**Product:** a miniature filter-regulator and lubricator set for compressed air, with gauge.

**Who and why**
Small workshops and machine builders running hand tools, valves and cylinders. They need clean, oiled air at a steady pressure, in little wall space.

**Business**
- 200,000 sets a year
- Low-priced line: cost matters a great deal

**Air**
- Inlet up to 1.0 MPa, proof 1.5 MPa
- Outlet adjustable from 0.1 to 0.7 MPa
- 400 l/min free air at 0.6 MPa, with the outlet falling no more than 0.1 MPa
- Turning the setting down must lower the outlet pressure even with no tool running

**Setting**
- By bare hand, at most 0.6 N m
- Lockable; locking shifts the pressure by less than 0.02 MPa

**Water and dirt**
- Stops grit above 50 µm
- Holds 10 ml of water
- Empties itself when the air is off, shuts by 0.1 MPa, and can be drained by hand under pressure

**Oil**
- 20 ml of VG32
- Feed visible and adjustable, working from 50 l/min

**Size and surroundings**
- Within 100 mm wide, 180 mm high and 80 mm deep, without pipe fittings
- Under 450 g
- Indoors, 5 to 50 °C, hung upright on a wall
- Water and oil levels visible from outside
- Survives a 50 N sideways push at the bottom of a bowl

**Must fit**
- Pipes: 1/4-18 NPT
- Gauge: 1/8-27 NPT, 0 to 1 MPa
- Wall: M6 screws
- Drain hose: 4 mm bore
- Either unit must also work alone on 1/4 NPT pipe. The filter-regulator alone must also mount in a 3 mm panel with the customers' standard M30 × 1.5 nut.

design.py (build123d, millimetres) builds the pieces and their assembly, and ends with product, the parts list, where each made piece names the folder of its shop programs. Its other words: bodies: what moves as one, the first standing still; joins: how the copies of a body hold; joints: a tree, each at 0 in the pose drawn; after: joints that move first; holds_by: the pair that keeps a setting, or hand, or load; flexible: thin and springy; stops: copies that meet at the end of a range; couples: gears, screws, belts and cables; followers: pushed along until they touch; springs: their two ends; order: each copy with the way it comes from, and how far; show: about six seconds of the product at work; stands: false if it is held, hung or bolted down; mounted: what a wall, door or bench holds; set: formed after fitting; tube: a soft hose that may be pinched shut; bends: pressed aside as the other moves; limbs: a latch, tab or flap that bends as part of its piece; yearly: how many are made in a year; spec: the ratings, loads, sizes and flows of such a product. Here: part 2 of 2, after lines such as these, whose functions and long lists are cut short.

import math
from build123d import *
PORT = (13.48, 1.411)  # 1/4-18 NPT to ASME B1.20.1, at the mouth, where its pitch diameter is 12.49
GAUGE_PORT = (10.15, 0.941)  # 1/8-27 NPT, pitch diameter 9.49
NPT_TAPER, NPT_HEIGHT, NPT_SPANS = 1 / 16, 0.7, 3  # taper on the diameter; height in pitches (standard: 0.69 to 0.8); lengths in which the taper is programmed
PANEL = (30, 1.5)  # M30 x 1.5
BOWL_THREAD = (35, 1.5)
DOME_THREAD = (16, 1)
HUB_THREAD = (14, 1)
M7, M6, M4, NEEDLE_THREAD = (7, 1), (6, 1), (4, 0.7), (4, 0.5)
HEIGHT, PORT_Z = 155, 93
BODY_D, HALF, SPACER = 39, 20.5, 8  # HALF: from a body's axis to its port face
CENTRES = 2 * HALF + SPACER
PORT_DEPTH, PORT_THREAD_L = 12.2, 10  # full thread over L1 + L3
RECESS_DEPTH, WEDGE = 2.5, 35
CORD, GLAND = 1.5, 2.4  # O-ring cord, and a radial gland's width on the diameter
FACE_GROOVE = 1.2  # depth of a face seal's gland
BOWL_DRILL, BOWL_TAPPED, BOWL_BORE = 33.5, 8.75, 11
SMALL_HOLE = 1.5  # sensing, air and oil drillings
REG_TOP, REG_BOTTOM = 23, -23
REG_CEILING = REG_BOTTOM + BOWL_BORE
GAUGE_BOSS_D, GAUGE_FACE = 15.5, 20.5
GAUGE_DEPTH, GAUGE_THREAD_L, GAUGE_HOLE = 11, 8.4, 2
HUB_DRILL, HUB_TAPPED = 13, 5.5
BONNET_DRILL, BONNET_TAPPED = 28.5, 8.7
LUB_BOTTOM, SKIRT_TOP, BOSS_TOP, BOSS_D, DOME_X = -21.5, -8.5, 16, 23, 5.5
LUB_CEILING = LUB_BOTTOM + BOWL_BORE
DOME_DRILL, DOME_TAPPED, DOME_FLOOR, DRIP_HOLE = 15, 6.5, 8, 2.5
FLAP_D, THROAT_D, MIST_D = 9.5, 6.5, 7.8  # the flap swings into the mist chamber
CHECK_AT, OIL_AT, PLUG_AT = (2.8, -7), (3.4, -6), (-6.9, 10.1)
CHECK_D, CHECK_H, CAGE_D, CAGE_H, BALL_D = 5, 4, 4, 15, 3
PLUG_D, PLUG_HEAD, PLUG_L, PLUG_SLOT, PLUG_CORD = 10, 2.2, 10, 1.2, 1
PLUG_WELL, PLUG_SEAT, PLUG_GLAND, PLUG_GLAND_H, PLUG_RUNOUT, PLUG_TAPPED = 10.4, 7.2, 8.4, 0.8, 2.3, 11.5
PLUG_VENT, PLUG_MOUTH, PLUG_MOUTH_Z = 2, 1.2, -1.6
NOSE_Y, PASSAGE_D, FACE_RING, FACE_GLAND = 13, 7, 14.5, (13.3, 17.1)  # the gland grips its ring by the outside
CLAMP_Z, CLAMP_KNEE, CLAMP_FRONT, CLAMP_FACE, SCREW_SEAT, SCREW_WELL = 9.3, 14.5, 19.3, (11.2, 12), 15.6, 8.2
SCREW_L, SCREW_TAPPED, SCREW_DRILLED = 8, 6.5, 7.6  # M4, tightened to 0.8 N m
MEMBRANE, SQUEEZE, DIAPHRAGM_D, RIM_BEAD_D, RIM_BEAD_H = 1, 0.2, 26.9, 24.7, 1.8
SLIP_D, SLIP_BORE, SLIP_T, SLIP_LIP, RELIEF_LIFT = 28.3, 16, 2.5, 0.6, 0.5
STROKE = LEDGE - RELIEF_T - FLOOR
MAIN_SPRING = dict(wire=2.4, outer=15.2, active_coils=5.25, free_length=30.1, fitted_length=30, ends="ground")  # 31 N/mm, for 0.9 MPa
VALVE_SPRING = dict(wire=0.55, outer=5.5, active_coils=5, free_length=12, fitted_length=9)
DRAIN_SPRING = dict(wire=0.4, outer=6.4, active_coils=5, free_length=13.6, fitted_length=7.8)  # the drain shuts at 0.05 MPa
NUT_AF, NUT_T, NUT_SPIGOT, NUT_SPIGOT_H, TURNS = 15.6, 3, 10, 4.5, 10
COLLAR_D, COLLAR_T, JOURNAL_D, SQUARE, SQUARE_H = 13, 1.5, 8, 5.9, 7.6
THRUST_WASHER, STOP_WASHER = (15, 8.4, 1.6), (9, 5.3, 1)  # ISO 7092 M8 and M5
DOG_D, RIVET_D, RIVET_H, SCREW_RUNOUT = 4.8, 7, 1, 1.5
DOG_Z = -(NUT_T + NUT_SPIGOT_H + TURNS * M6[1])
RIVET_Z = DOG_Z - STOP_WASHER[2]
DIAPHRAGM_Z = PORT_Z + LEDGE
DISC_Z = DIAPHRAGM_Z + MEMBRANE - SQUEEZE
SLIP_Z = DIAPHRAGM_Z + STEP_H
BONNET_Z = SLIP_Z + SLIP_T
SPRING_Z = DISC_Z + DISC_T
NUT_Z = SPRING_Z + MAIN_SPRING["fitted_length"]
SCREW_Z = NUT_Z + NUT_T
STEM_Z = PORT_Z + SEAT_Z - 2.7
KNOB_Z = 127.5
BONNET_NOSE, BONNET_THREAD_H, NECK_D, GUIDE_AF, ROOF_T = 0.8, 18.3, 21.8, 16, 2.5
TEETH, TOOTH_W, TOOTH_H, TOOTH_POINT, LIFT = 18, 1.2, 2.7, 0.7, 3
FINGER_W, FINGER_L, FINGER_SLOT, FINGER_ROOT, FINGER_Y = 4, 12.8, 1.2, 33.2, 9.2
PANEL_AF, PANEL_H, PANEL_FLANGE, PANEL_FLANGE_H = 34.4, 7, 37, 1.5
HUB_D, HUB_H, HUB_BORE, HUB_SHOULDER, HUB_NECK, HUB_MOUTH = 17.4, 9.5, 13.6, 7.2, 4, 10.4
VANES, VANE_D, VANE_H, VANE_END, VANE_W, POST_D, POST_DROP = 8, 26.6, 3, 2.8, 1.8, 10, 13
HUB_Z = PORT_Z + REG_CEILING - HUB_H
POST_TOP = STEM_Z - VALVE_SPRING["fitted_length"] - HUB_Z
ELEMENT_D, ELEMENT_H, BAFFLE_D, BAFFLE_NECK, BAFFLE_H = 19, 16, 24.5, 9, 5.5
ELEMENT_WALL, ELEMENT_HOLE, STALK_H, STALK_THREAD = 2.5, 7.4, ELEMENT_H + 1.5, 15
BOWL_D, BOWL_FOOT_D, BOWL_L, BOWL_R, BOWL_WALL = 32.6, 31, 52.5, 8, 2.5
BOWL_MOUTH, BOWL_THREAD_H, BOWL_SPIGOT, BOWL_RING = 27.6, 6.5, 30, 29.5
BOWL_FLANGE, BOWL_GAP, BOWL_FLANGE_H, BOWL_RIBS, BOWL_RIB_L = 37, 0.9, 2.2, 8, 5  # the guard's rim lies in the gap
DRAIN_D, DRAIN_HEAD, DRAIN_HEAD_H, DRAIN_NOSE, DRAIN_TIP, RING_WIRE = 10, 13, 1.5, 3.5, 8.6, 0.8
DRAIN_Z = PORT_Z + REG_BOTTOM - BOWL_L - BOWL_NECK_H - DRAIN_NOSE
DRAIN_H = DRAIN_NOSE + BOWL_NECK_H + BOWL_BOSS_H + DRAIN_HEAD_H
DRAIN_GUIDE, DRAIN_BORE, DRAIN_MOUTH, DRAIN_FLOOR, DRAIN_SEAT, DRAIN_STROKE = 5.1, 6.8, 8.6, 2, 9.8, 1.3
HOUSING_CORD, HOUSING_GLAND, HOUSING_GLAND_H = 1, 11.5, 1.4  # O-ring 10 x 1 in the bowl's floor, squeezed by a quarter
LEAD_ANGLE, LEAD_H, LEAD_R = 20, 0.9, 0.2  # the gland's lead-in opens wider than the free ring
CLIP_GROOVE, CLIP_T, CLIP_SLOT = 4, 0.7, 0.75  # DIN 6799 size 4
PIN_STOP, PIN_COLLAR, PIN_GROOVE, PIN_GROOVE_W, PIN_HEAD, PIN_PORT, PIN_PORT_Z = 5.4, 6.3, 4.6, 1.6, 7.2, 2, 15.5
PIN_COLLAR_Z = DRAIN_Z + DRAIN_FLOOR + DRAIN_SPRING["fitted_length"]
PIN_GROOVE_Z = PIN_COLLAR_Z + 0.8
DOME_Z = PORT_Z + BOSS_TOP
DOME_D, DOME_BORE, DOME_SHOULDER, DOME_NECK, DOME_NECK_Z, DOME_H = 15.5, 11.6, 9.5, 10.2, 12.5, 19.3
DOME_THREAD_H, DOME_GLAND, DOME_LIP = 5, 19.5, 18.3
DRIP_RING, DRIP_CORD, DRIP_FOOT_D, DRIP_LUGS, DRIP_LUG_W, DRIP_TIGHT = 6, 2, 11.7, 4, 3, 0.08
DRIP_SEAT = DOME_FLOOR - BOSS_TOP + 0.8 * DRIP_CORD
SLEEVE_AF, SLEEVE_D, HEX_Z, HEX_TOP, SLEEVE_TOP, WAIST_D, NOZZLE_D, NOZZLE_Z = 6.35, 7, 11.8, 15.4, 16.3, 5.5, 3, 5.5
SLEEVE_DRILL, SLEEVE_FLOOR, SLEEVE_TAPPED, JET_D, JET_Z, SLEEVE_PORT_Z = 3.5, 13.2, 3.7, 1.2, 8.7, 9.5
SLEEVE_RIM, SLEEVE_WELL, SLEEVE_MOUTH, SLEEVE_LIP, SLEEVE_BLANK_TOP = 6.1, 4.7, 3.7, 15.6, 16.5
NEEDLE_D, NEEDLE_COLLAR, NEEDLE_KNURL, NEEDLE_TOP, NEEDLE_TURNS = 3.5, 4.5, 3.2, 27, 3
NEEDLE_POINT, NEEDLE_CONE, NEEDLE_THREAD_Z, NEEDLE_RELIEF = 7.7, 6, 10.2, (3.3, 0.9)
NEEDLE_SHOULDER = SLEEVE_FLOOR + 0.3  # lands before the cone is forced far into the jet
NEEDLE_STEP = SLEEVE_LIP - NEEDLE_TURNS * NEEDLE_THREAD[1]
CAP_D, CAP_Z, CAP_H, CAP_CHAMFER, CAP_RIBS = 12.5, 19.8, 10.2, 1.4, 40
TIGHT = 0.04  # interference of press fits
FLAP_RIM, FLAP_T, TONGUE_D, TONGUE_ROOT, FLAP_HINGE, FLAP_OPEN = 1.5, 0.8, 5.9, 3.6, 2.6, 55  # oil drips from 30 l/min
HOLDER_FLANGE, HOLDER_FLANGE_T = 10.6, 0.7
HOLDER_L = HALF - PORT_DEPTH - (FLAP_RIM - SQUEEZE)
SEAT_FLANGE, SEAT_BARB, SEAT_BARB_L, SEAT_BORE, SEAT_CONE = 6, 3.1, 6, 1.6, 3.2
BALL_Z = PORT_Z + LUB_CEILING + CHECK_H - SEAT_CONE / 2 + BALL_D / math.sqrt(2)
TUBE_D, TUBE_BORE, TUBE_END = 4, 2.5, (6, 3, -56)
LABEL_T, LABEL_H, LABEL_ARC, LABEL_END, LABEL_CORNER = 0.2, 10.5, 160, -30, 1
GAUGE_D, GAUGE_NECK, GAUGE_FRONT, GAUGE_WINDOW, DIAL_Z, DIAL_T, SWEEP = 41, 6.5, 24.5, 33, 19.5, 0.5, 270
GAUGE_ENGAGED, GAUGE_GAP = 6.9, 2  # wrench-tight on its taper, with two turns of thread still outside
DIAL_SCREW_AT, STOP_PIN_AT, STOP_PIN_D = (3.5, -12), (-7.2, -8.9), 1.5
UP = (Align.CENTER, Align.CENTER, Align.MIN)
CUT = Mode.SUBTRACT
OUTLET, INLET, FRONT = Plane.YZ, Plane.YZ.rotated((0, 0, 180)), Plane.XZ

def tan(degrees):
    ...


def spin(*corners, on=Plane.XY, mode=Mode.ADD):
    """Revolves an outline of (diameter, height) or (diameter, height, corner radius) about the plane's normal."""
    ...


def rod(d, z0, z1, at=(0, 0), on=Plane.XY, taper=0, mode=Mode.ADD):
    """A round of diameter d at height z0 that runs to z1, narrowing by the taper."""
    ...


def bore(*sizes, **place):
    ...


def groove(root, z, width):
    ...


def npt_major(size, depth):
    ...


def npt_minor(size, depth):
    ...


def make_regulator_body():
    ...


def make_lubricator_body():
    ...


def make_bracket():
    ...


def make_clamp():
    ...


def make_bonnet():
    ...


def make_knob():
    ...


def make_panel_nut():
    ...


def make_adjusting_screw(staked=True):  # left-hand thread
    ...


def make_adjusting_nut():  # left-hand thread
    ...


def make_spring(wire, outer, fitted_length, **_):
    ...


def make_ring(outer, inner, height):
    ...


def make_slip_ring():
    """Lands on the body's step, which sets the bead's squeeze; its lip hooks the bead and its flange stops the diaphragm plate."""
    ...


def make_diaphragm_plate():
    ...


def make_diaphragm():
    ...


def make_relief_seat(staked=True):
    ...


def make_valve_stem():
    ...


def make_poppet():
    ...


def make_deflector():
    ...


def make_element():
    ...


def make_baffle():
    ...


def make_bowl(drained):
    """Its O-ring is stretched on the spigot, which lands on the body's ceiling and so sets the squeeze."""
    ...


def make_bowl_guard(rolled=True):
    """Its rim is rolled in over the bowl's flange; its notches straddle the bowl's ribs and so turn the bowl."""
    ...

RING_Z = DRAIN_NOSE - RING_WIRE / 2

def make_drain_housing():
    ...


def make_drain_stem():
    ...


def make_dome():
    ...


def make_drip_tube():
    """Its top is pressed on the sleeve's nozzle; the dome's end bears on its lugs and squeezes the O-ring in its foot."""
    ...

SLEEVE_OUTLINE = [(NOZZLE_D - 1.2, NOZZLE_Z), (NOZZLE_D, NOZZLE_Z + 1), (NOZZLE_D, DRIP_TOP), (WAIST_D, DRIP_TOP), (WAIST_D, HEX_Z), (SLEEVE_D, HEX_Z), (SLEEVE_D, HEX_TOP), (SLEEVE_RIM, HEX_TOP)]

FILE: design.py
def make_sleeve(rolled=True):
    """Its rim is rolled in over the needle's collar: the open stop, which keeps the needle captive."""
    with BuildPart() as sleeve:
        rim = [(SLEEVE_RIM, SLEEVE_TOP, 0.7), (SLEEVE_MOUTH, SLEEVE_TOP), (SLEEVE_MOUTH, SLEEVE_LIP), (SLEEVE_WELL, SLEEVE_LIP)]
        blank = [(SLEEVE_RIM, SLEEVE_BLANK_TOP), (SLEEVE_WELL, SLEEVE_BLANK_TOP)]
        spin((0, NOZZLE_Z), *SLEEVE_OUTLINE, *(rim if rolled else blank), (SLEEVE_WELL, SLEEVE_FLOOR), (0, SLEEVE_FLOOR))
        with BuildSketch():
            RegularPolygon(SLEEVE_AF / 2, 6, major_radius=False)
        extrude(amount=DOME_H, mode=Mode.INTERSECT)
        bore(NEEDLE_THREAD[0], SLEEVE_FLOOR - SLEEVE_TAPPED, SLEEVE_FLOOR)
        bore(SLEEVE_DRILL, JET_Z, SLEEVE_FLOOR)
        bore(JET_D, NOZZLE_Z, JET_Z)
        bore(SMALL_HOLE, -WAIST_D, WAIST_D, at=(0, SLEEVE_PORT_Z), on=OUTLET)
    return sleeve.part


def on_cone(z):
    """The needle's cone at this height; it shuts on the jet."""
    return JET_D + 2 * (z - JET_Z) * tan(NEEDLE_CONE), z


POINT_OUTLINE = [on_cone(NEEDLE_POINT), on_cone(NEEDLE_THREAD_Z), (NEEDLE_THREAD[0] - 0.7, NEEDLE_THREAD_Z), (NEEDLE_THREAD[0], NEEDLE_THREAD_Z + 0.35), (NEEDLE_THREAD[0], NEEDLE_SHOULDER)]
SPINDLE_OUTLINE = [(NEEDLE_COLLAR, NEEDLE_STEP), (NEEDLE_D, NEEDLE_STEP), (NEEDLE_D, DOME_H - 0.2), (NEEDLE_KNURL, CAP_Z - 0.1), (NEEDLE_KNURL, NEEDLE_TOP - 0.3), (NEEDLE_KNURL - 0.4, NEEDLE_TOP)]


def make_needle():
    with BuildPart() as needle:
        spin((0, NEEDLE_POINT), *POINT_OUTLINE, (NEEDLE_COLLAR, NEEDLE_SHOULDER), *SPINDLE_OUTLINE, (0, NEEDLE_TOP))
        groove(NEEDLE_RELIEF[0], NEEDLE_SHOULDER - NEEDLE_RELIEF[1], NEEDLE_RELIEF[1])
    return needle.part


def make_oil_knob():
    with BuildPart() as knob:
        spin((0, 0), (CAP_D - 1.8, 0), (CAP_D - 0.8, CAP_CHAMFER), (CAP_D - 1, CAP_H, 0.5), (0, CAP_H))
        with BuildSketch(Plane.XY.offset(CAP_CHAMFER)):
            with PolarLocations(CAP_D / 2 - 0.45, CAP_RIBS):
                Rectangle(0.9, 0.55)
        extrude(amount=CAP_H - CAP_CHAMFER - 0.5, taper=0.6)
        depth = NEEDLE_TOP - CAP_Z
        bore(NEEDLE_KNURL - TIGHT, 0, depth)
        spin((2 * NEEDLE_KNURL, 0), (CAP_D - 3.5, 0), (CAP_D - 3.7, depth - 2), (2 * NEEDLE_KNURL + 0.2, depth - 2), mode=CUT)  # cored round its hub
    return knob.part


def make_flap():
    with BuildPart() as flap:
        rod(FLAP_D - 0.2, 0, FLAP_RIM)
        bore(THROAT_D, 0, FLAP_RIM)
        with BuildSketch():  # the tongue, behind the throat
            Circle(TONGUE_D / 2)
            Rectangle(TONGUE_ROOT, MIST_D, align=(Align.CENTER, Align.MAX))
            Circle(MIST_D / 2 - 0.1, mode=Mode.INTERSECT)
        extrude(amount=-FLAP_T)
    return flap.part


HOLDER_OUTLINE = [(FLAP_D - 0.4, 0), (FLAP_D + TIGHT, 0.8), (FLAP_D + TIGHT, HOLDER_L), (HOLDER_FLANGE, HOLDER_L), (HOLDER_FLANGE, HOLDER_L + HOLDER_FLANGE_T)]


def make_flap_holder():
    """Pressed in until its flange lands on the inlet's floor, which sets the squeeze of the flap's rim."""
    with BuildPart() as holder:
        spin((THROAT_D, 0), *HOLDER_OUTLINE, (THROAT_D, HOLDER_L + HOLDER_FLANGE_T))
    return holder.part


CHECK_OUTLINE = [(SEAT_BARB - 0.8, -SEAT_BARB_L - 1), (SEAT_BARB, -SEAT_BARB_L + 1), (SEAT_BARB - 0.4, -SEAT_BARB_L + 1.4), (SEAT_BARB - 0.4, -1),
                 (SEAT_FLANGE, -1), (SEAT_FLANGE, 0), (CHECK_D + TIGHT, 0), (CHECK_D + TIGHT, CHECK_H - 0.6), (CHECK_D - 0.3, CHECK_H)]


def make_check_seat():
    with BuildPart() as seat:
        spin((SEAT_BORE, -SEAT_BARB_L - 1), *CHECK_OUTLINE, (SEAT_CONE, CHECK_H), (SEAT_BORE, CHECK_H - (SEAT_CONE - SEAT_BORE) / 2))
    return seat.part


def make_fill_plug():
    with BuildPart() as plug:
        spin((0, -PLUG_L), (M6[0], -PLUG_L), (M6[0], 0), (PLUG_D, 0), (PLUG_D, PLUG_HEAD, 0.4), (0, PLUG_HEAD))
        with Locations((0, 0, PLUG_HEAD - PLUG_SLOT)):
            Box(PLUG_D, PLUG_SLOT, PLUG_SLOT, align=UP, mode=CUT)
        bore(PLUG_VENT, -PLUG_L, PLUG_MOUTH_Z + PLUG_MOUTH)  # vents the bowl while the thread still holds
        bore(PLUG_MOUTH, -M6[0], M6[0], at=(0, PLUG_MOUTH_Z), on=FRONT)
    return plug.part


def make_label():
    with BuildPart() as label:
        with BuildSketch(Plane.XZ):
            with Locations((BODY_D / 2, 0)):
                Rectangle(LABEL_T, LABEL_H, align=Align.MIN)
        revolve(axis=Axis.Z, revolution_arc=LABEL_ARC)
        fillet(label.edges().sort_by(SortBy.LENGTH)[:4], LABEL_CORNER)
    return label.part


# Bought parts

def make_o_ring(inner, cord=CORD):
    with BuildPart() as ring:
        Torus((inner + cord) / 2, cord / 2)
    return ring.part


def make_e_clip():
    with BuildPart() as clip:
        with BuildSketch():
            Circle(4.5)
            Circle(CLIP_GROOVE / 2, mode=CUT)
            Polygon((0, -1.67), (5, -1.67), (5, 1.67), (0, 1.67), align=None, mode=CUT)
        extrude(amount=CLIP_T)
    return clip.part


def make_wire_ring():
    with BuildPart() as ring:
        Torus(DRAIN_D / 2, RING_WIRE / 2, major_angle=337)
    return ring.part


def make_clamp_screw():
    with BuildPart() as screw:
        spin((0, -SCREW_L), (3.1, -SCREW_L), (M4[0], 0.48 - SCREW_L), (M4[0], 0), (7, 0), (7, 3.6), (6.3, 4), (0, 4))
        with BuildSketch(Plane.XY.offset(4)):
            RegularPolygon(1.5, 6, major_radius=False)
        extrude(amount=-2.2, mode=CUT)
    return screw.part


def make_ball():
    with BuildPart() as ball:
        Sphere(BALL_D / 2)
    return ball.part


def make_pickup_tube():
    with BuildPart() as tube:
        with BuildLine() as path:
            straight = Line((0, 0, 0), (0, 0, -SEAT_BARB_L - 1))
            TangentArc(straight @ 1, TUBE_END, tangent=(0, 0, -1))
        with BuildSketch():
            Circle(TUBE_D / 2)
            Circle(TUBE_BORE / 2, mode=CUT)
        sweep(path=path.wire())
    return tube.part


def make_gauge_stem():
    with BuildPart() as stem:
        with Locations((0, 0, GAUGE_GAP)):
            Box(12, 12, GAUGE_NECK - GAUGE_GAP, align=UP)  # spanner flats
        tip, crest = -GAUGE_ENGAGED, lambda z: (npt_major(GAUGE_PORT, -z) - 0.1, z)
        spin((0, tip), (npt_minor(GAUGE_PORT, GAUGE_ENGAGED), tip), crest(tip + 0.6), crest(GAUGE_GAP), (0, GAUGE_GAP))  # 1/8 NPT, sealed with PTFE tape
        bore(GAUGE_HOLE, tip, GAUGE_GAP)
    return stem.part


def make_gauge_case():
    with BuildPart() as case:
        spin((0, GAUGE_NECK), (GAUGE_D - 1.4, GAUGE_NECK, 2), (GAUGE_D - 1.4, GAUGE_FRONT - 8), (GAUGE_D, GAUGE_FRONT - 8), (GAUGE_D, GAUGE_FRONT - 0.8, 1.8), (GAUGE_WINDOW, GAUGE_FRONT),
             (GAUGE_WINDOW, GAUGE_FRONT - 0.8), (GAUGE_D - 4, GAUGE_FRONT - 0.8), (GAUGE_D - 4, DIAL_Z), (0, DIAL_Z))
    return case.part


def make_gauge_window():
    with BuildPart() as window:
        rod(GAUGE_D - 4, GAUGE_FRONT - 1.8, GAUGE_FRONT - 0.8)
    return window.part


def make_gauge_dial():
    with BuildPart() as dial:
        with BuildSketch(Plane.XY.offset(DIAL_Z)):
            Circle(GAUGE_D / 2 - 2.1)
            for radius, way in ((13.1, 1), (12.1, -1)):  # outer scale in MPa, inner scale in kgf/cm2
                for count, length, width in ((51, 0.9, 0.16), (11, 1.5, 0.16), (6, 1.5, 0.45)):
                    with PolarLocations(radius + way * length / 2, count, 90 - SWEEP / 2, SWEEP, endpoint=True):
                        Rectangle(length, width, mode=CUT)
        extrude(amount=DIAL_T)
    return dial.part


def make_gauge_pointer():
    with BuildPart() as pointer:
        with BuildSketch(Plane.XY.offset(DIAL_Z + DIAL_T + 1.2)):
            Circle(2.2)
            with Locations(Rot(0, 0, SWEEP / 2)):
                Polygon((-1.2, -8), (1.2, -8), (0.7, 0), (0.2, 15), (-0.2, 15), (-0.7, 0), align=None)
        extrude(amount=0.4)
        rod(1, DIAL_Z + DIAL_T, DIAL_Z + DIAL_T + 1.9)
    return pointer.part


def make_dial_screw():
    with BuildPart() as screw:
        spin((0, 0), (3.2, 0), (3.2, 1.1, 0.8), (0, 1.1))
        with BuildSketch(Plane.XY.offset(0.4)):
            Rectangle(1.9, 0.45)
            Rectangle(0.45, 1.9)
        extrude(amount=1, mode=CUT)
    return screw.part


def make_stop_pin():
    with BuildPart() as pin:
        spin((0, 0), (STOP_PIN_D, 0), (STOP_PIN_D, 2, 0.3), (0, 2))
    return pin.part


if __name__ == "__main__":
    joint, lubricator = Pos(CENTRES / 2, 0, PORT_Z), Pos(CENTRES, 0, PORT_Z)
    dome = Pos(CENTRES + DOME_X, 0, DOME_Z)
    check = lubricator * Pos(*CHECK_AT, LUB_CEILING)
    plug = lubricator * Pos(*PLUG_AT, PLUG_SEAT)
    gauge = Pos(0, -GAUGE_FACE, PORT_Z) * Rot(90, 0, 0)
    dial = gauge * Pos(0, 0, DIAL_Z + DIAL_T)
    bowls = [Pos(0, 0, PORT_Z + REG_BOTTOM), lubricator * Pos(0, 0, LUB_BOTTOM)]
    label, dial_screw, guard = make_label(), make_dial_screw(), make_bowl_guard()
    bowl_ring, face_ring = make_o_ring(BOWL_RING), make_o_ring(FACE_RING)
    assembly = Compound(children=[
        joint * make_bracket(),  # Bracket-1
        joint * make_clamp(),  # Clamp-1
        joint * Pos(0, -SCREW_SEAT, 0) * Rot(90, 0, 0) * make_clamp_screw(),  # Clamp screw-1
        *[joint * Pos(side * (SPACER - FACE_GROOVE) / 2, 0, 0) * Rot(0, 90, 0) * face_ring for side in (-1, 1)],  # Face O-ring
        Pos(0, 0, PORT_Z) * make_regulator_body(),  # Regulator body-1
        Pos(0, 0, BONNET_Z) * make_bonnet(),  # Bonnet-1
        Pos(0, 0, PORT_Z + REG_TOP) * make_panel_nut(),  # Panel nut-1
        Pos(0, 0, KNOB_Z) * make_knob(),  # Knob-1
        Pos(0, 0, SCREW_Z) * make_adjusting_screw(),  # Adjusting screw-1
        Pos(0, 0, SCREW_Z + COLLAR_T) * make_ring(*THRUST_WASHER),  # Thrust washer-1
        Pos(0, 0, SCREW_Z + RIVET_Z) * make_ring(*STOP_WASHER),  # Stop washer-1
        Pos(0, 0, NUT_Z) * make_adjusting_nut(),  # Adjusting nut-1
        Pos(0, 0, SPRING_Z) * make_spring(**MAIN_SPRING),  # Main spring-1
        Pos(0, 0, SLIP_Z) * make_slip_ring(),  # Slip ring-1
        Pos(0, 0, DISC_Z) * make_diaphragm_plate(),  # Diaphragm plate-1
        Pos(0, 0, DIAPHRAGM_Z) * make_diaphragm(),  # Diaphragm-1
        Pos(0, 0, DIAPHRAGM_Z) * make_relief_seat(),  # Relief seat-1
        Pos(0, 0, STEM_Z) * make_valve_stem(),  # Valve stem-1
        Pos(0, 0, STEM_Z) * make_poppet(),  # Poppet-1
        Pos(0, 0, HUB_Z + POST_TOP) * make_spring(**VALVE_SPRING),  # Valve spring-1
        Pos(0, 0, HUB_Z) * make_deflector(),  # Deflector-1
        Pos(0, 0, HUB_Z - ELEMENT_H) * make_element(),  # Filter element-1
        Pos(0, 0, HUB_Z - ELEMENT_H) * make_baffle(),  # Baffle-1
        bowls[0] * Rot(0, 0, 180 / BOWL_RIBS) * make_bowl(True),  # Filter bowl-1
        bowls[1] * Rot(0, 0, 180 / BOWL_RIBS) * make_bowl(False),  # Oil bowl-1
        *[place * Rot(0, 0, 180 / BOWL_RIBS) * guard for place in bowls],  # Bowl guard
        *[place * Pos(0, 0, BOWL_BORE - FACE_GROOVE / 2) * bowl_ring for place in bowls],  # Bowl O-ring
        *[place * Pos(0, 0, 0.3) * Rot(0, 0, LABEL_END - LABEL_ARC) * label for place in bowls],  # Label
        Pos(0, 0, DRAIN_Z) * make_drain_housing(),  # Drain housing-1
        Pos(0, 0, DRAIN_Z + DRAIN_H - DRAIN_HEAD_H - LEAD_H - HOUSING_GLAND_H / 2) * make_o_ring(DRAIN_D, HOUSING_CORD),  # Housing O-ring-1
        Pos(0, 0, DRAIN_Z + RING_Z) * Rot(0, 0, 100) * make_wire_ring(),  # Wire ring-1
        Location() * make_drain_stem(),  # Drain stem-1
        Pos(0, 0, DRAIN_Z - CLIP_T) * make_e_clip(),  # E-clip-1
        Pos(0, 0, PIN_GROOVE_Z + PIN_GROOVE_W / 2) * make_o_ring(4.5),  # Drain O-ring-1
        Pos(0, 0, DRAIN_Z + DRAIN_FLOOR) * make_spring(**DRAIN_SPRING),  # Drain spring-1
        lubricator * make_lubricator_body(),  # Lubricator body-1
        lubricator * INLET.location * make_flap(),  # Flow flap-1
        lubricator * INLET.offset(FLAP_RIM - SQUEEZE).location * make_flap_holder(),  # Flap holder-1
        check * make_check_seat(),  # Check seat-1
        Pos(CENTRES + CHECK_AT[0], CHECK_AT[1], BALL_Z) * make_ball(),  # Check ball-1
        check * Pos(0, 0, -1) * make_pickup_tube(),  # Pickup tube-1
        plug * make_fill_plug(),  # Fill plug-1
        plug * Pos(0, 0, -PLUG_GLAND_H / 2) * make_o_ring(M6[0], PLUG_CORD),  # Plug O-ring-1
        dome * make_dome(),  # Sight dome-1
        dome * Pos(0, 0, -FACE_GROOVE / 2) * make_o_ring(DOME_THREAD[0]),  # Dome O-ring-1
        dome * make_drip_tube(),  # Drip tube-1
        dome * Pos(0, 0, DRIP_SEAT - 0.4 * DRIP_CORD) * make_o_ring(DRIP_RING, DRIP_CORD),  # Drip O-ring-1
        dome * make_sleeve(),  # Needle sleeve-1
        dome * make_needle(),  # Needle-1
        dome * Pos(0, 0, DOME_LIP - CORD / 2) * make_o_ring(NEEDLE_D),  # Needle O-ring-1
        dome * Pos(0, 0, CAP_Z) * make_oil_knob(),  # Oil knob-1
        gauge * make_gauge_stem(),  # Gauge stem-1
        gauge * make_gauge_case(),  # Gauge case-1
        gauge * make_gauge_window(),  # Gauge window-1
        gauge * make_gauge_dial(),  # Gauge dial-1
        gauge * make_gauge_pointer(),  # Gauge pointer-1
        *[dial * Pos(side * DIAL_SCREW_AT[0], DIAL_SCREW_AT[1]) * dial_screw for side in (-1, 1)],  # Dial screw
        dial * Pos(*STOP_PIN_AT) * make_stop_pin(),  # Stop pin-1
    ])


def thread(size, z0, z1, male=False, at=(0, 0), on=Plane.XY):
    ends = [list(on.from_local_coords((*at, z))) for z in (z0, z1)]
    return {"male": male, "d": size[0], "pitch": size[1], "from": ends[0], "to": ends[1]}


def npt_at(size, depth):
    return round(npt_major(size, depth), 2), size[1]


def npt_threads(size, face, length, on):
    """A taper thread, span by span."""
    span = length / NPT_SPANS
    return [thread(npt_at(size, (k + 1) * span), face - k * span, face - (k + 1) * span, on=on) for k in range(NPT_SPANS)]


def body_threads(bottom):
    return [*npt_threads(PORT, HALF, PORT_THREAD_L, INLET), *npt_threads(PORT, HALF, PORT_THREAD_L, OUTLET), thread(BOWL_THREAD, bottom, bottom + BOWL_TAPPED)]


def made(name, material, finish, *threads, **more):
    return {name: {"folder": name.lower().replace(" ", "_"), "material": material, "finish": finish, **({"threads": list(threads)} if threads else {}), **more}}


def step(*copies, way, travel, **more):
    return {"put": [c if c[0] == "@" or c[-1].isdigit() else c + "-1" for c in copies], "from": way, "travel": travel, **more}


ABOVE, BELOW, LEFT, RIGHT, AHEAD = [0, 0, 1], [0, 0, -1], [-1, 0, 0], [1, 0, 0], [0, -1, 0]
SLANT = tan(WEDGE - 5)  # the bodies come in along the wedges, and so close on the O-rings without wiping them
GAUGE = "back-entry pressure gauge 40, 0 to 1 MPa, 1/8 NPT"
GAUGE_COPIES = ["Gauge stem-1", "Gauge case-1", "Gauge window-1", "Gauge dial-1", "Gauge pointer-1", "Dial screw-1", "Dial screw-2", "Stop pin-1"]
O_RINGS = {"Face": "14.5x1.5", "Bowl": "29.5x1.5", "Housing": "10x1", "Drain": "4.5x1.5", "Plug": "6x1", "Dome": "16x1.5", "Drip": "6x2", "Needle": "3.5x1.5"}
CAST, ACETAL = "aluminium A380", "acetal (POM)"
AIR_IN, AIR_OUT = [2 - HALF, 0, PORT_Z], [CENTRES + HALF - 2, 0, PORT_Z]
FLOWING, CLOSED = {"diaphragm": STROKE, "drain": DRAIN_STROKE, "flap": FLAP_OPEN}, {"diaphragm": 0, "drain": DRAIN_STROKE}

product = {
    "name": "Filter-regulator and lubricator set, 1/4 NPT",
    "yearly": 200000,
    "pieces": {
        **made("Regulator body", CAST, "black paint", *body_threads(REG_BOTTOM), thread(PANEL, REG_TOP, REG_TOP - BONNET_TAPPED),
               thread(HUB_THREAD, REG_CEILING, REG_CEILING + HUB_TAPPED), *npt_threads(GAUGE_PORT, GAUGE_FACE, GAUGE_THREAD_L, FRONT)),
        **made("Lubricator body", CAST, "black paint", *body_threads(LUB_BOTTOM), thread(DOME_THREAD, BOSS_TOP - FACE_GROOVE, BOSS_TOP - DOME_TAPPED, at=(DOME_X, 0)),
               thread(M6, PLUG_SEAT - PLUG_RUNOUT, PLUG_SEAT - PLUG_TAPPED, at=PLUG_AT)),
        **made("Bracket", CAST, "black paint", thread(M4, NOSE_Y, NOSE_Y - SCREW_TAPPED, on=FRONT)),
        **made("Clamp", CAST, "black paint"),
        **made("Bonnet", "PA6-GF30", "black plastic", thread(PANEL, BONNET_NOSE, BONNET_THREAD_H, True)),
        **made("Panel nut", "ABS", "#e0202c plastic", thread(PANEL, 0, PANEL_H)),
        **made("Knob", "PA6", "black plastic"),
        **made("Adjusting screw", "cold-heading steel C10C", "zinc steel", thread(M6, DOG_Z, -SCREW_RUNOUT, True), set=True),  # left-hand, like its nut
        **made("Adjusting nut", "cold-heading steel C10C", "zinc steel", thread(M6, -NUT_SPIGOT_H, NUT_T - SCREW_RUNOUT)),
        **made("Main spring", "spring steel", "zinc steel"),
        **made("Valve spring", "stainless steel 304", "stainless steel"),
        **made("Drain spring", "stainless steel 304", "stainless steel"),
        **made("Slip ring", ACETAL, "white plastic"),
        **made("Diaphragm plate", "steel DC01", "zinc steel"),
        **made("Diaphragm", "rubber NBR", "black rubber"),
        **made("Relief seat", ACETAL, "white plastic", set=True),
        **made("Valve stem", "brass C260", "brass"),
        **made("Poppet", "rubber NBR", "black rubber"),
        **made("Deflector", ACETAL, "black plastic", thread(HUB_THREAD, HUB_H, HUB_H + HUB_NECK, True), thread(M7, -POST_DROP, POST_TOP - 3)),
        **made("Filter element", "sintered bronze", "brass"),
        **made("Baffle", ACETAL, "white plastic", thread(M7, STALK_H - STALK_THREAD, STALK_H, True)),
        **made("Filter bowl", "PC", "clear", thread(BOWL_THREAD, 0, BOWL_THREAD_H, True)),
        **made("Oil bowl", "PC", "clear", thread(BOWL_THREAD, 0, BOWL_THREAD_H, True)),
        **made("Bowl guard", "steel DC01", "zinc steel", set=True),
        **made("Label", "PET", "#d0d4d6 plastic", flexible=True),
        **made("Drain housing", "aluminium 6061-T6", "aluminium"),
        **made("Drain stem", "aluminium 6061-T6", "aluminium"),
        **made("Flow flap", "rubber NBR", "black rubber"),
        **made("Flap holder", "aluminium 6061-T6", "aluminium"),
        **made("Check seat", "brass C360", "brass"),
        **made("Fill plug", "cold-heading steel C10C", "zinc steel", thread(M6, -PLUG_L, -PLUG_RUNOUT, True)),
        **made("Sight dome", "PC", "clear", thread(DOME_THREAD, -DOME_THREAD_H, -FACE_GROOVE, True)),
        **made("Drip tube", "PP", "clear"),  # a clarified grade
        **made("Needle sleeve", "brass C260", "brass", thread(NEEDLE_THREAD, SLEEVE_FLOOR, SLEEVE_FLOOR - SLEEVE_TAPPED), set=True),
        **made("Needle", "brass C360", "brass", thread(NEEDLE_THREAD, NEEDLE_THREAD_Z, NEEDLE_SHOULDER - NEEDLE_RELIEF[1], True)),
        **made("Oil knob", "ABS", "black plastic"),
        **{f"{name} O-ring": {"bought": f"ORING {size}", "material": "rubber NBR"} for name, size in O_RINGS.items()},
        "Clamp screw": {"bought": "ISO4762 M4x8", "finish": "blackened steel"},
        "Thrust washer": {"bought": "plain washer ISO 7092 M8, 8.4 x 15 x 1.6", "material": "mild steel S235", "finish": "zinc steel", "grams": 1.5},
        "Stop washer": {"bought": "plain washer ISO 7092 M5, 5.3 x 9 x 1", "material": "mild steel S235", "finish": "zinc steel", "grams": 0.33},
        "E-clip": {"bought": "DIN6799 4", "material": "stainless steel 420"},
        "Check ball": {"bought": "BALL 3", "material": "stainless steel 420"},
        "Wire ring": {"bought": "round wire snap ring DIN 7993 A10, on a shaft 10, wire 0.8", "material": "spring steel", "finish": "blackened steel", "grams": 0.12, "flexible": True},
        "Pickup tube": {"bought": "polyurethane tube 4 x 2.5", "material": "TPU", "finish": "clear", "grams": 0.5, "tube": TUBE_D},
        "Gauge stem": {"bought": GAUGE, "material": "brass", "finish": "brass", "grams": 11, "threads": [thread(npt_at(GAUGE_PORT, 2 * GAUGE_THREAD_L / NPT_SPANS), GAUGE_GAP, -GAUGE_ENGAGED, True)]},
        "Gauge case": {"bought": GAUGE, "material": "mild steel S235", "finish": "black paint", "grams": 30},
        "Gauge window": {"bought": GAUGE, "material": "acrylic", "finish": "clear", "grams": 1.2},
        "Gauge dial": {"bought": GAUGE, "material": "aluminium", "finish": "white paint", "grams": 1.4},
        "Gauge pointer": {"bought": GAUGE, "material": "aluminium", "finish": "black paint", "grams": 0.1},
        "Dial screw": {"bought": GAUGE, "material": "brass", "finish": "nickel", "grams": 0.055},
        "Stop pin": {"bought": GAUGE, "material": "brass", "finish": "nickel", "grams": 0.03},
    },
    "bodies": {
        "frame": ["Bracket-1"],
        "screw": ["Adjusting screw-1", "Stop washer-1"],
        "knob": ["Knob-1"],
        "nut": ["Adjusting nut-1"],
        "diaphragm": ["Relief seat-1", "Diaphragm plate-1"],
        "valve": ["Valve stem-1", "Poppet-1"],
        "drain": ["Drain stem-1", "Drain O-ring-1", "E-clip-1"],
        "needle": ["Needle-1", "Oil knob-1"],
        "ball": ["Check ball-1"],
        "pointer": ["Gauge pointer-1"],
    },
    "joins": [
        ["Relief seat-1", "Diaphragm plate-1", "stake"],
        ["Poppet-1", "Valve stem-1", "overmould"],
        ["Adjusting screw-1", "Stop washer-1", "stake"],
        ["Bowl guard-1", "Filter bowl-1", "stake"],
        ["Bowl guard-2", "Oil bowl-1", "stake"],
        ["E-clip-1", "Drain stem-1", "snap"],
        ["Wire ring-1", "Drain housing-1", "snap"],
        ["Flap holder-1", "Lubricator body-1", "press"],
        ["Check seat-1", "Lubricator body-1", "press"],
        ["Pickup tube-1", "Check seat-1", "press"],
        ["Needle sleeve-1", "Drip tube-1", "press"],
        ["Oil knob-1", "Needle-1", "press"],
        ["Label-1", "Regulator body-1", "glue"],
        ["Label-2", "Lubricator body-1", "glue"],
    ],
    "joints": [
        {"name": "set", "type": "hinge", "on": "frame", "moves": "screw", "at": [0, 0, SCREW_Z], "axis": BELOW, "range": [0, 360 * TURNS], "after": {"unlock": LIFT}, "holds_by": ["Knob-1", "Bonnet-1"]},
        {"name": "unlock", "type": "slide", "on": "screw", "moves": "knob", "at": [0, 0, KNOB_Z], "axis": ABOVE, "range": [0, LIFT], "holds_by": ["Knob-1", "front finger"]},
        {"name": "nut", "type": "slide", "on": "frame", "moves": "nut", "at": [0, 0, NUT_Z], "axis": BELOW, "range": [0, TURNS * M6[1]]},
        # The spring, once wound, pushes the diaphragm down; outlet air lifts it, to relieve, as far as the slip ring
        {"name": "diaphragm", "type": "slide", "on": "frame", "moves": "diaphragm", "at": [0, 0, DIAPHRAGM_Z], "axis": BELOW, "range": [-RELIEF_LIFT, STROKE], "after": {"set": 720}, "holds_by": "load"},
        {"name": "valve", "type": "slide", "on": "frame", "moves": "valve", "at": [0, 0, STEM_Z], "axis": BELOW, "range": [0, STROKE]},
        # Open without pressure; air pushes it shut, which squeezes its O-ring by a sixth
        {"name": "drain", "type": "slide", "on": "frame", "moves": "drain", "at": [0, 0, DRAIN_Z], "axis": BELOW, "range": [0, DRAIN_STROKE], "holds_by": "load"},
        {"name": "oil", "type": "screw", "on": "frame", "moves": "needle", "at": [CENTRES + DOME_X, 0, DOME_Z + SLEEVE_TOP], "axis": ABOVE, "pitch": NEEDLE_THREAD[1], "range": [0, 360 * NEEDLE_TURNS],
         "holds_by": ["Needle O-ring-1", "Needle-1"]},
        {"name": "check", "type": "slide", "on": "frame", "moves": "ball", "at": [CENTRES + CHECK_AT[0], CHECK_AT[1], BALL_Z], "axis": ABOVE,
         "range": [0, PORT_Z + LUB_CEILING + CAGE_H - BALL_Z - BALL_D / 2], "holds_by": "load"},
        # Outlet pressure turns the pointer through the gauge's own Bourdon tube
        {"name": "pointer", "type": "hinge", "on": "frame", "moves": "pointer", "at": [0, -GAUGE_FACE - DIAL_Z, PORT_Z], "axis": [0, 1, 0], "range": [0, SWEEP], "holds_by": "load"},
    ],
    "stops": [
        {"joint": "unlock", "at": 0, "between": ["Knob-1", "Bonnet-1"]},
        {"joint": "unlock", "at": LIFT, "between": ["Knob-1", "Bonnet-1"]},
        {"joint": "nut", "at": 0, "between": ["Adjusting nut-1", "Adjusting screw-1"]},
        {"joint": "nut", "at": TURNS * M6[1], "between": ["Adjusting nut-1", "Stop washer-1"]},
        {"joint": "diaphragm", "at": -RELIEF_LIFT, "between": ["Diaphragm plate-1", "Slip ring-1"]},
        {"joint": "diaphragm", "at": STROKE, "between": ["Relief seat-1", "Regulator body-1"]},
        {"joint": "drain", "at": 0, "between": ["E-clip-1", "Drain housing-1"]},
        {"joint": "drain", "at": DRAIN_STROKE, "between": ["Drain stem-1", "Drain housing-1"]},
        {"joint": "oil", "at": 0, "between": ["Needle-1", "Needle sleeve-1"]},
        {"joint": "oil", "at": 360 * NEEDLE_TURNS, "between": ["Needle-1", "Needle sleeve-1"]},
    ],
    "limbs": [{"name": name, "of": "Bonnet-1", "box": [[-FINGER_W / 2 - 0.3, min(side * 8.5, side * 12), FINGER_ROOT - FINGER_L - 0.3], [FINGER_W / 2 + 0.3, max(side * 8.5, side * 12), FINGER_ROOT]],
               "at": [0, side * 10, BONNET_Z + FINGER_ROOT], "axis": [-side, 0, 0], "range": [0, 3]} for name, side in (("front finger", -1), ("back finger", 1))]
    + [{"name": "flap", "of": "Flow flap-1", "box": [[-THROAT_D / 2, -FLAP_HINGE, -FLAP_RIM], [THROAT_D / 2, THROAT_D / 2, 0]],
        "at": [CENTRES, 0, PORT_Z - FLAP_HINGE], "axis": [0, 1, 0], "range": [0, FLAP_OPEN]}],
    "bends": [["Diaphragm-1", "Diaphragm plate-1"], ["Diaphragm-1", "Relief seat-1"]],
    "couples": [{"follows": "nut", "drive": "set", "ratio": M6[1] / 360, "left": True, "between": ["Adjusting nut-1", "Adjusting screw-1"]}],
    "followers": [{"joint": "valve", "between": ["Valve stem-1", "Relief seat-1"], "toward": -1},
                  *[{"joint": finger, "between": [finger, "Knob-1"], "toward": -1} for finger in ("front finger", "back finger")]],
    "springs": [
        {"copy": "Main spring-1", "from": ["diaphragm", [0, 0, SPRING_Z]], "to": ["nut", [0, 0, NUT_Z]]},
        {"copy": "Valve spring-1", "from": ["frame", [0, 0, HUB_Z + POST_TOP]], "to": ["valve", [0, 0, STEM_Z]]},
        {"copy": "Drain spring-1", "from": ["frame", [0, 0, DRAIN_Z + DRAIN_FLOOR]], "to": ["drain", [0, 0, PIN_COLLAR_Z]]},
    ],
    "order": [
        {"group": "filter bowl", "steps": [
            {"put": ["Filter bowl-1"]},
            step("Bowl guard-1", way=BELOW, travel=60),
            step("Bowl O-ring-1", way=ABOVE, travel=10),
            {"group": "drain", "steps": [
                {"put": ["Drain stem-1"]},
                step("Drain O-ring", way=BELOW, travel=25),
                step("Drain spring", way=BELOW, travel=25),
                step("Drain housing", way=BELOW, travel=25),
                step("Housing O-ring", way=BELOW, travel=25),
                step("E-clip-1", way=LEFT, travel=12)]},
            step("@drain", way=ABOVE, travel=85),
            step("Wire ring", way=BELOW, travel=15)]},
        {"group": "diaphragm", "steps": [
            {"put": ["Diaphragm-1"]},
            step("Diaphragm plate", way=ABOVE, travel=10),
            step("Relief seat", way=BELOW, travel=10)]},
        {"group": "bonnet", "steps": [
            {"group": "screw", "steps": [
                {"put": ["Adjusting screw-1"]},
                step("Adjusting nut", way=BELOW, travel=25),
                step("Stop washer", way=BELOW, travel=10),
                step("Thrust washer", way=ABOVE, travel=15)]},
            {"put": ["Bonnet-1"]},
            step("@screw", way=BELOW, travel=50),
            step("Main spring", way=BELOW, travel=35)]},
        {"group": "regulator", "steps": [
            {"put": ["Regulator body-1"]},
            {"group": "valve", "steps": [{"put": ["Valve stem-1"]}, step("Poppet", way=ABOVE, travel=20)]},  # moulded onto the stem, not slid on
            step("@valve", way=BELOW, travel=40),
            step("Valve spring", way=BELOW, travel=20),
            step("Deflector", way=BELOW, travel=20),
            step("Filter element", way=BELOW, travel=10),
            step("Baffle", way=BELOW, travel=20),
            step("@filter bowl", way=BELOW, travel=35),
            step("@diaphragm", way=ABOVE, travel=20),
            step("Slip ring", way=ABOVE, travel=15),
            step("@bonnet", way=ABOVE, travel=15),
            step("Panel nut", way=ABOVE, travel=40),
            step("Knob", way=ABOVE, travel=30),
            step("Label-1", way=AHEAD, travel=25)]},

        {"group": "dome", "steps": [
            {"put": ["Sight dome-1"]},
            {"group": "needle", "steps": [
                {"put": ["Needle-1"]},
                step("Needle sleeve", way=BELOW, travel=12),
                step("Needle O-ring", way=ABOVE, travel=15),
                step("Drip tube", way=BELOW, travel=10),
                step("Drip O-ring", way=BELOW, travel=10)]},
            step("@needle", way=BELOW, travel=35),
            step("Dome O-ring", way=BELOW, travel=20),
            step("Oil knob", way=ABOVE, travel=10)]},
        {"group": "lubricator", "steps": [
            {"put": ["Lubricator body-1"]},
            step("Flow flap", way=LEFT, travel=25),
            step("Flap holder", way=LEFT, travel=25),
            step("Check ball", way=BELOW, travel=20),
            step("Check seat", way=BELOW, travel=20),
            step("Pickup tube", way=BELOW, travel=15),
            step("Plug O-ring", way=ABOVE, travel=12),
            step("Fill plug", way=ABOVE, travel=20),
            step("@dome", way=ABOVE, travel=20),
            {"group": "oil bowl", "steps": [{"put": ["Oil bowl-1"]}, step("Bowl guard-2", way=BELOW, travel=60), step("Bowl O-ring-2", way=ABOVE, travel=10)]},
            step("@oil bowl", way=BELOW, travel=65),
            step("Label-2", way=AHEAD, travel=25)]},
        {"put": ["Bracket-1"]},
        step("Face O-ring-1", way=LEFT, travel=15),
        step("Face O-ring-2", way=RIGHT, travel=15),
        step("@regulator", way=[-SLANT, -1, 0], travel=50),
        step("@lubricator", way=[SLANT, -1, 0], travel=50),
        step("Clamp", way=AHEAD, travel=15),
        step("Clamp screw", way=AHEAD, travel=15),
        step(*GAUGE_COPIES, way=AHEAD, travel=15),
    ],
    "show": [
        {"move": {"unlock": LIFT, "drain": DRAIN_STROKE}, "seconds": 0.7},
        {"move": {"set": 360 * 7, "diaphragm": STROKE, "pointer": 0.6 * SWEEP}, "seconds": 3},
        {"move": {"unlock": 0, "diaphragm": 0}, "seconds": 0.7},
        {"move": {"oil": 180 * NEEDLE_TURNS, "diaphragm": STROKE / 2, "check": 0.5, "flap": FLAP_OPEN / 2}, "seconds": 1.6},
    ],
    "stands": False,
    "mounted": ["Bracket-1"],
    "spec": {
        "size": [None, None, HEIGHT],
        "mates": [["Regulator body-1", "1/4 NPT"], ["Lubricator body-1", "1/4 NPT"], ["Regulator body-1", "1/8 NPT"], ["Bonnet-1", "M30x1.5"]],
        "loads": [{"in": name, "bar": 10} for name in ("Regulator body-1", "Lubricator body-1", "Filter bowl-1", "Oil bowl-1", "Sight dome-1")]
        + [{"joint": "set", "newton_metres": 1.5}, {"on": "Oil bowl-1", "newtons": 50, "way": [0, 1, 0], "at": [CENTRES, -BOWL_FOOT_D / 2, PORT_Z + LUB_BOTTOM - BOWL_L + BOWL_R]}],
        "work": [{"drive": "set", "by": "hand", "out": "nut", "travel": TURNS * M6[1], "newtons": 290}],
        "flows": [  # air from port to port, and its two legs before and behind the porous element; the drain; the oil feed
            {"of": "air", "bar": 10, "in": AIR_IN, "out": AIR_OUT, "open": FLOWING, "shut": CLOSED, "bore": 3.5},
            {"of": "air", "bar": 10, "in": AIR_IN, "out": [0, 0, HUB_Z - 2 * ELEMENT_H], "open": FLOWING, "bore": 3.5},
            {"of": "air", "bar": 10, "in": [ELEMENT_D / 4, 0, HUB_Z - ELEMENT_H / 2], "out": AIR_OUT, "open": FLOWING, "shut": CLOSED},
            {"of": "water", "bar": 10, "in": [0, 0, DRAIN_Z + DRAIN_H + 3], "out": [0, 0, 1], "open": {"drain": 0}, "shut": {"drain": DRAIN_STROKE}},
            {"of": "oil", "bar": 10, "in": [CENTRES + CHECK_AT[0], CHECK_AT[1], PORT_Z], "out": [CENTRES + DOME_X, 0, DOME_Z], "open": {"oil": 360 * NEEDLE_TURNS}, "shut": {"oil": 0}},
        ],
    },
}
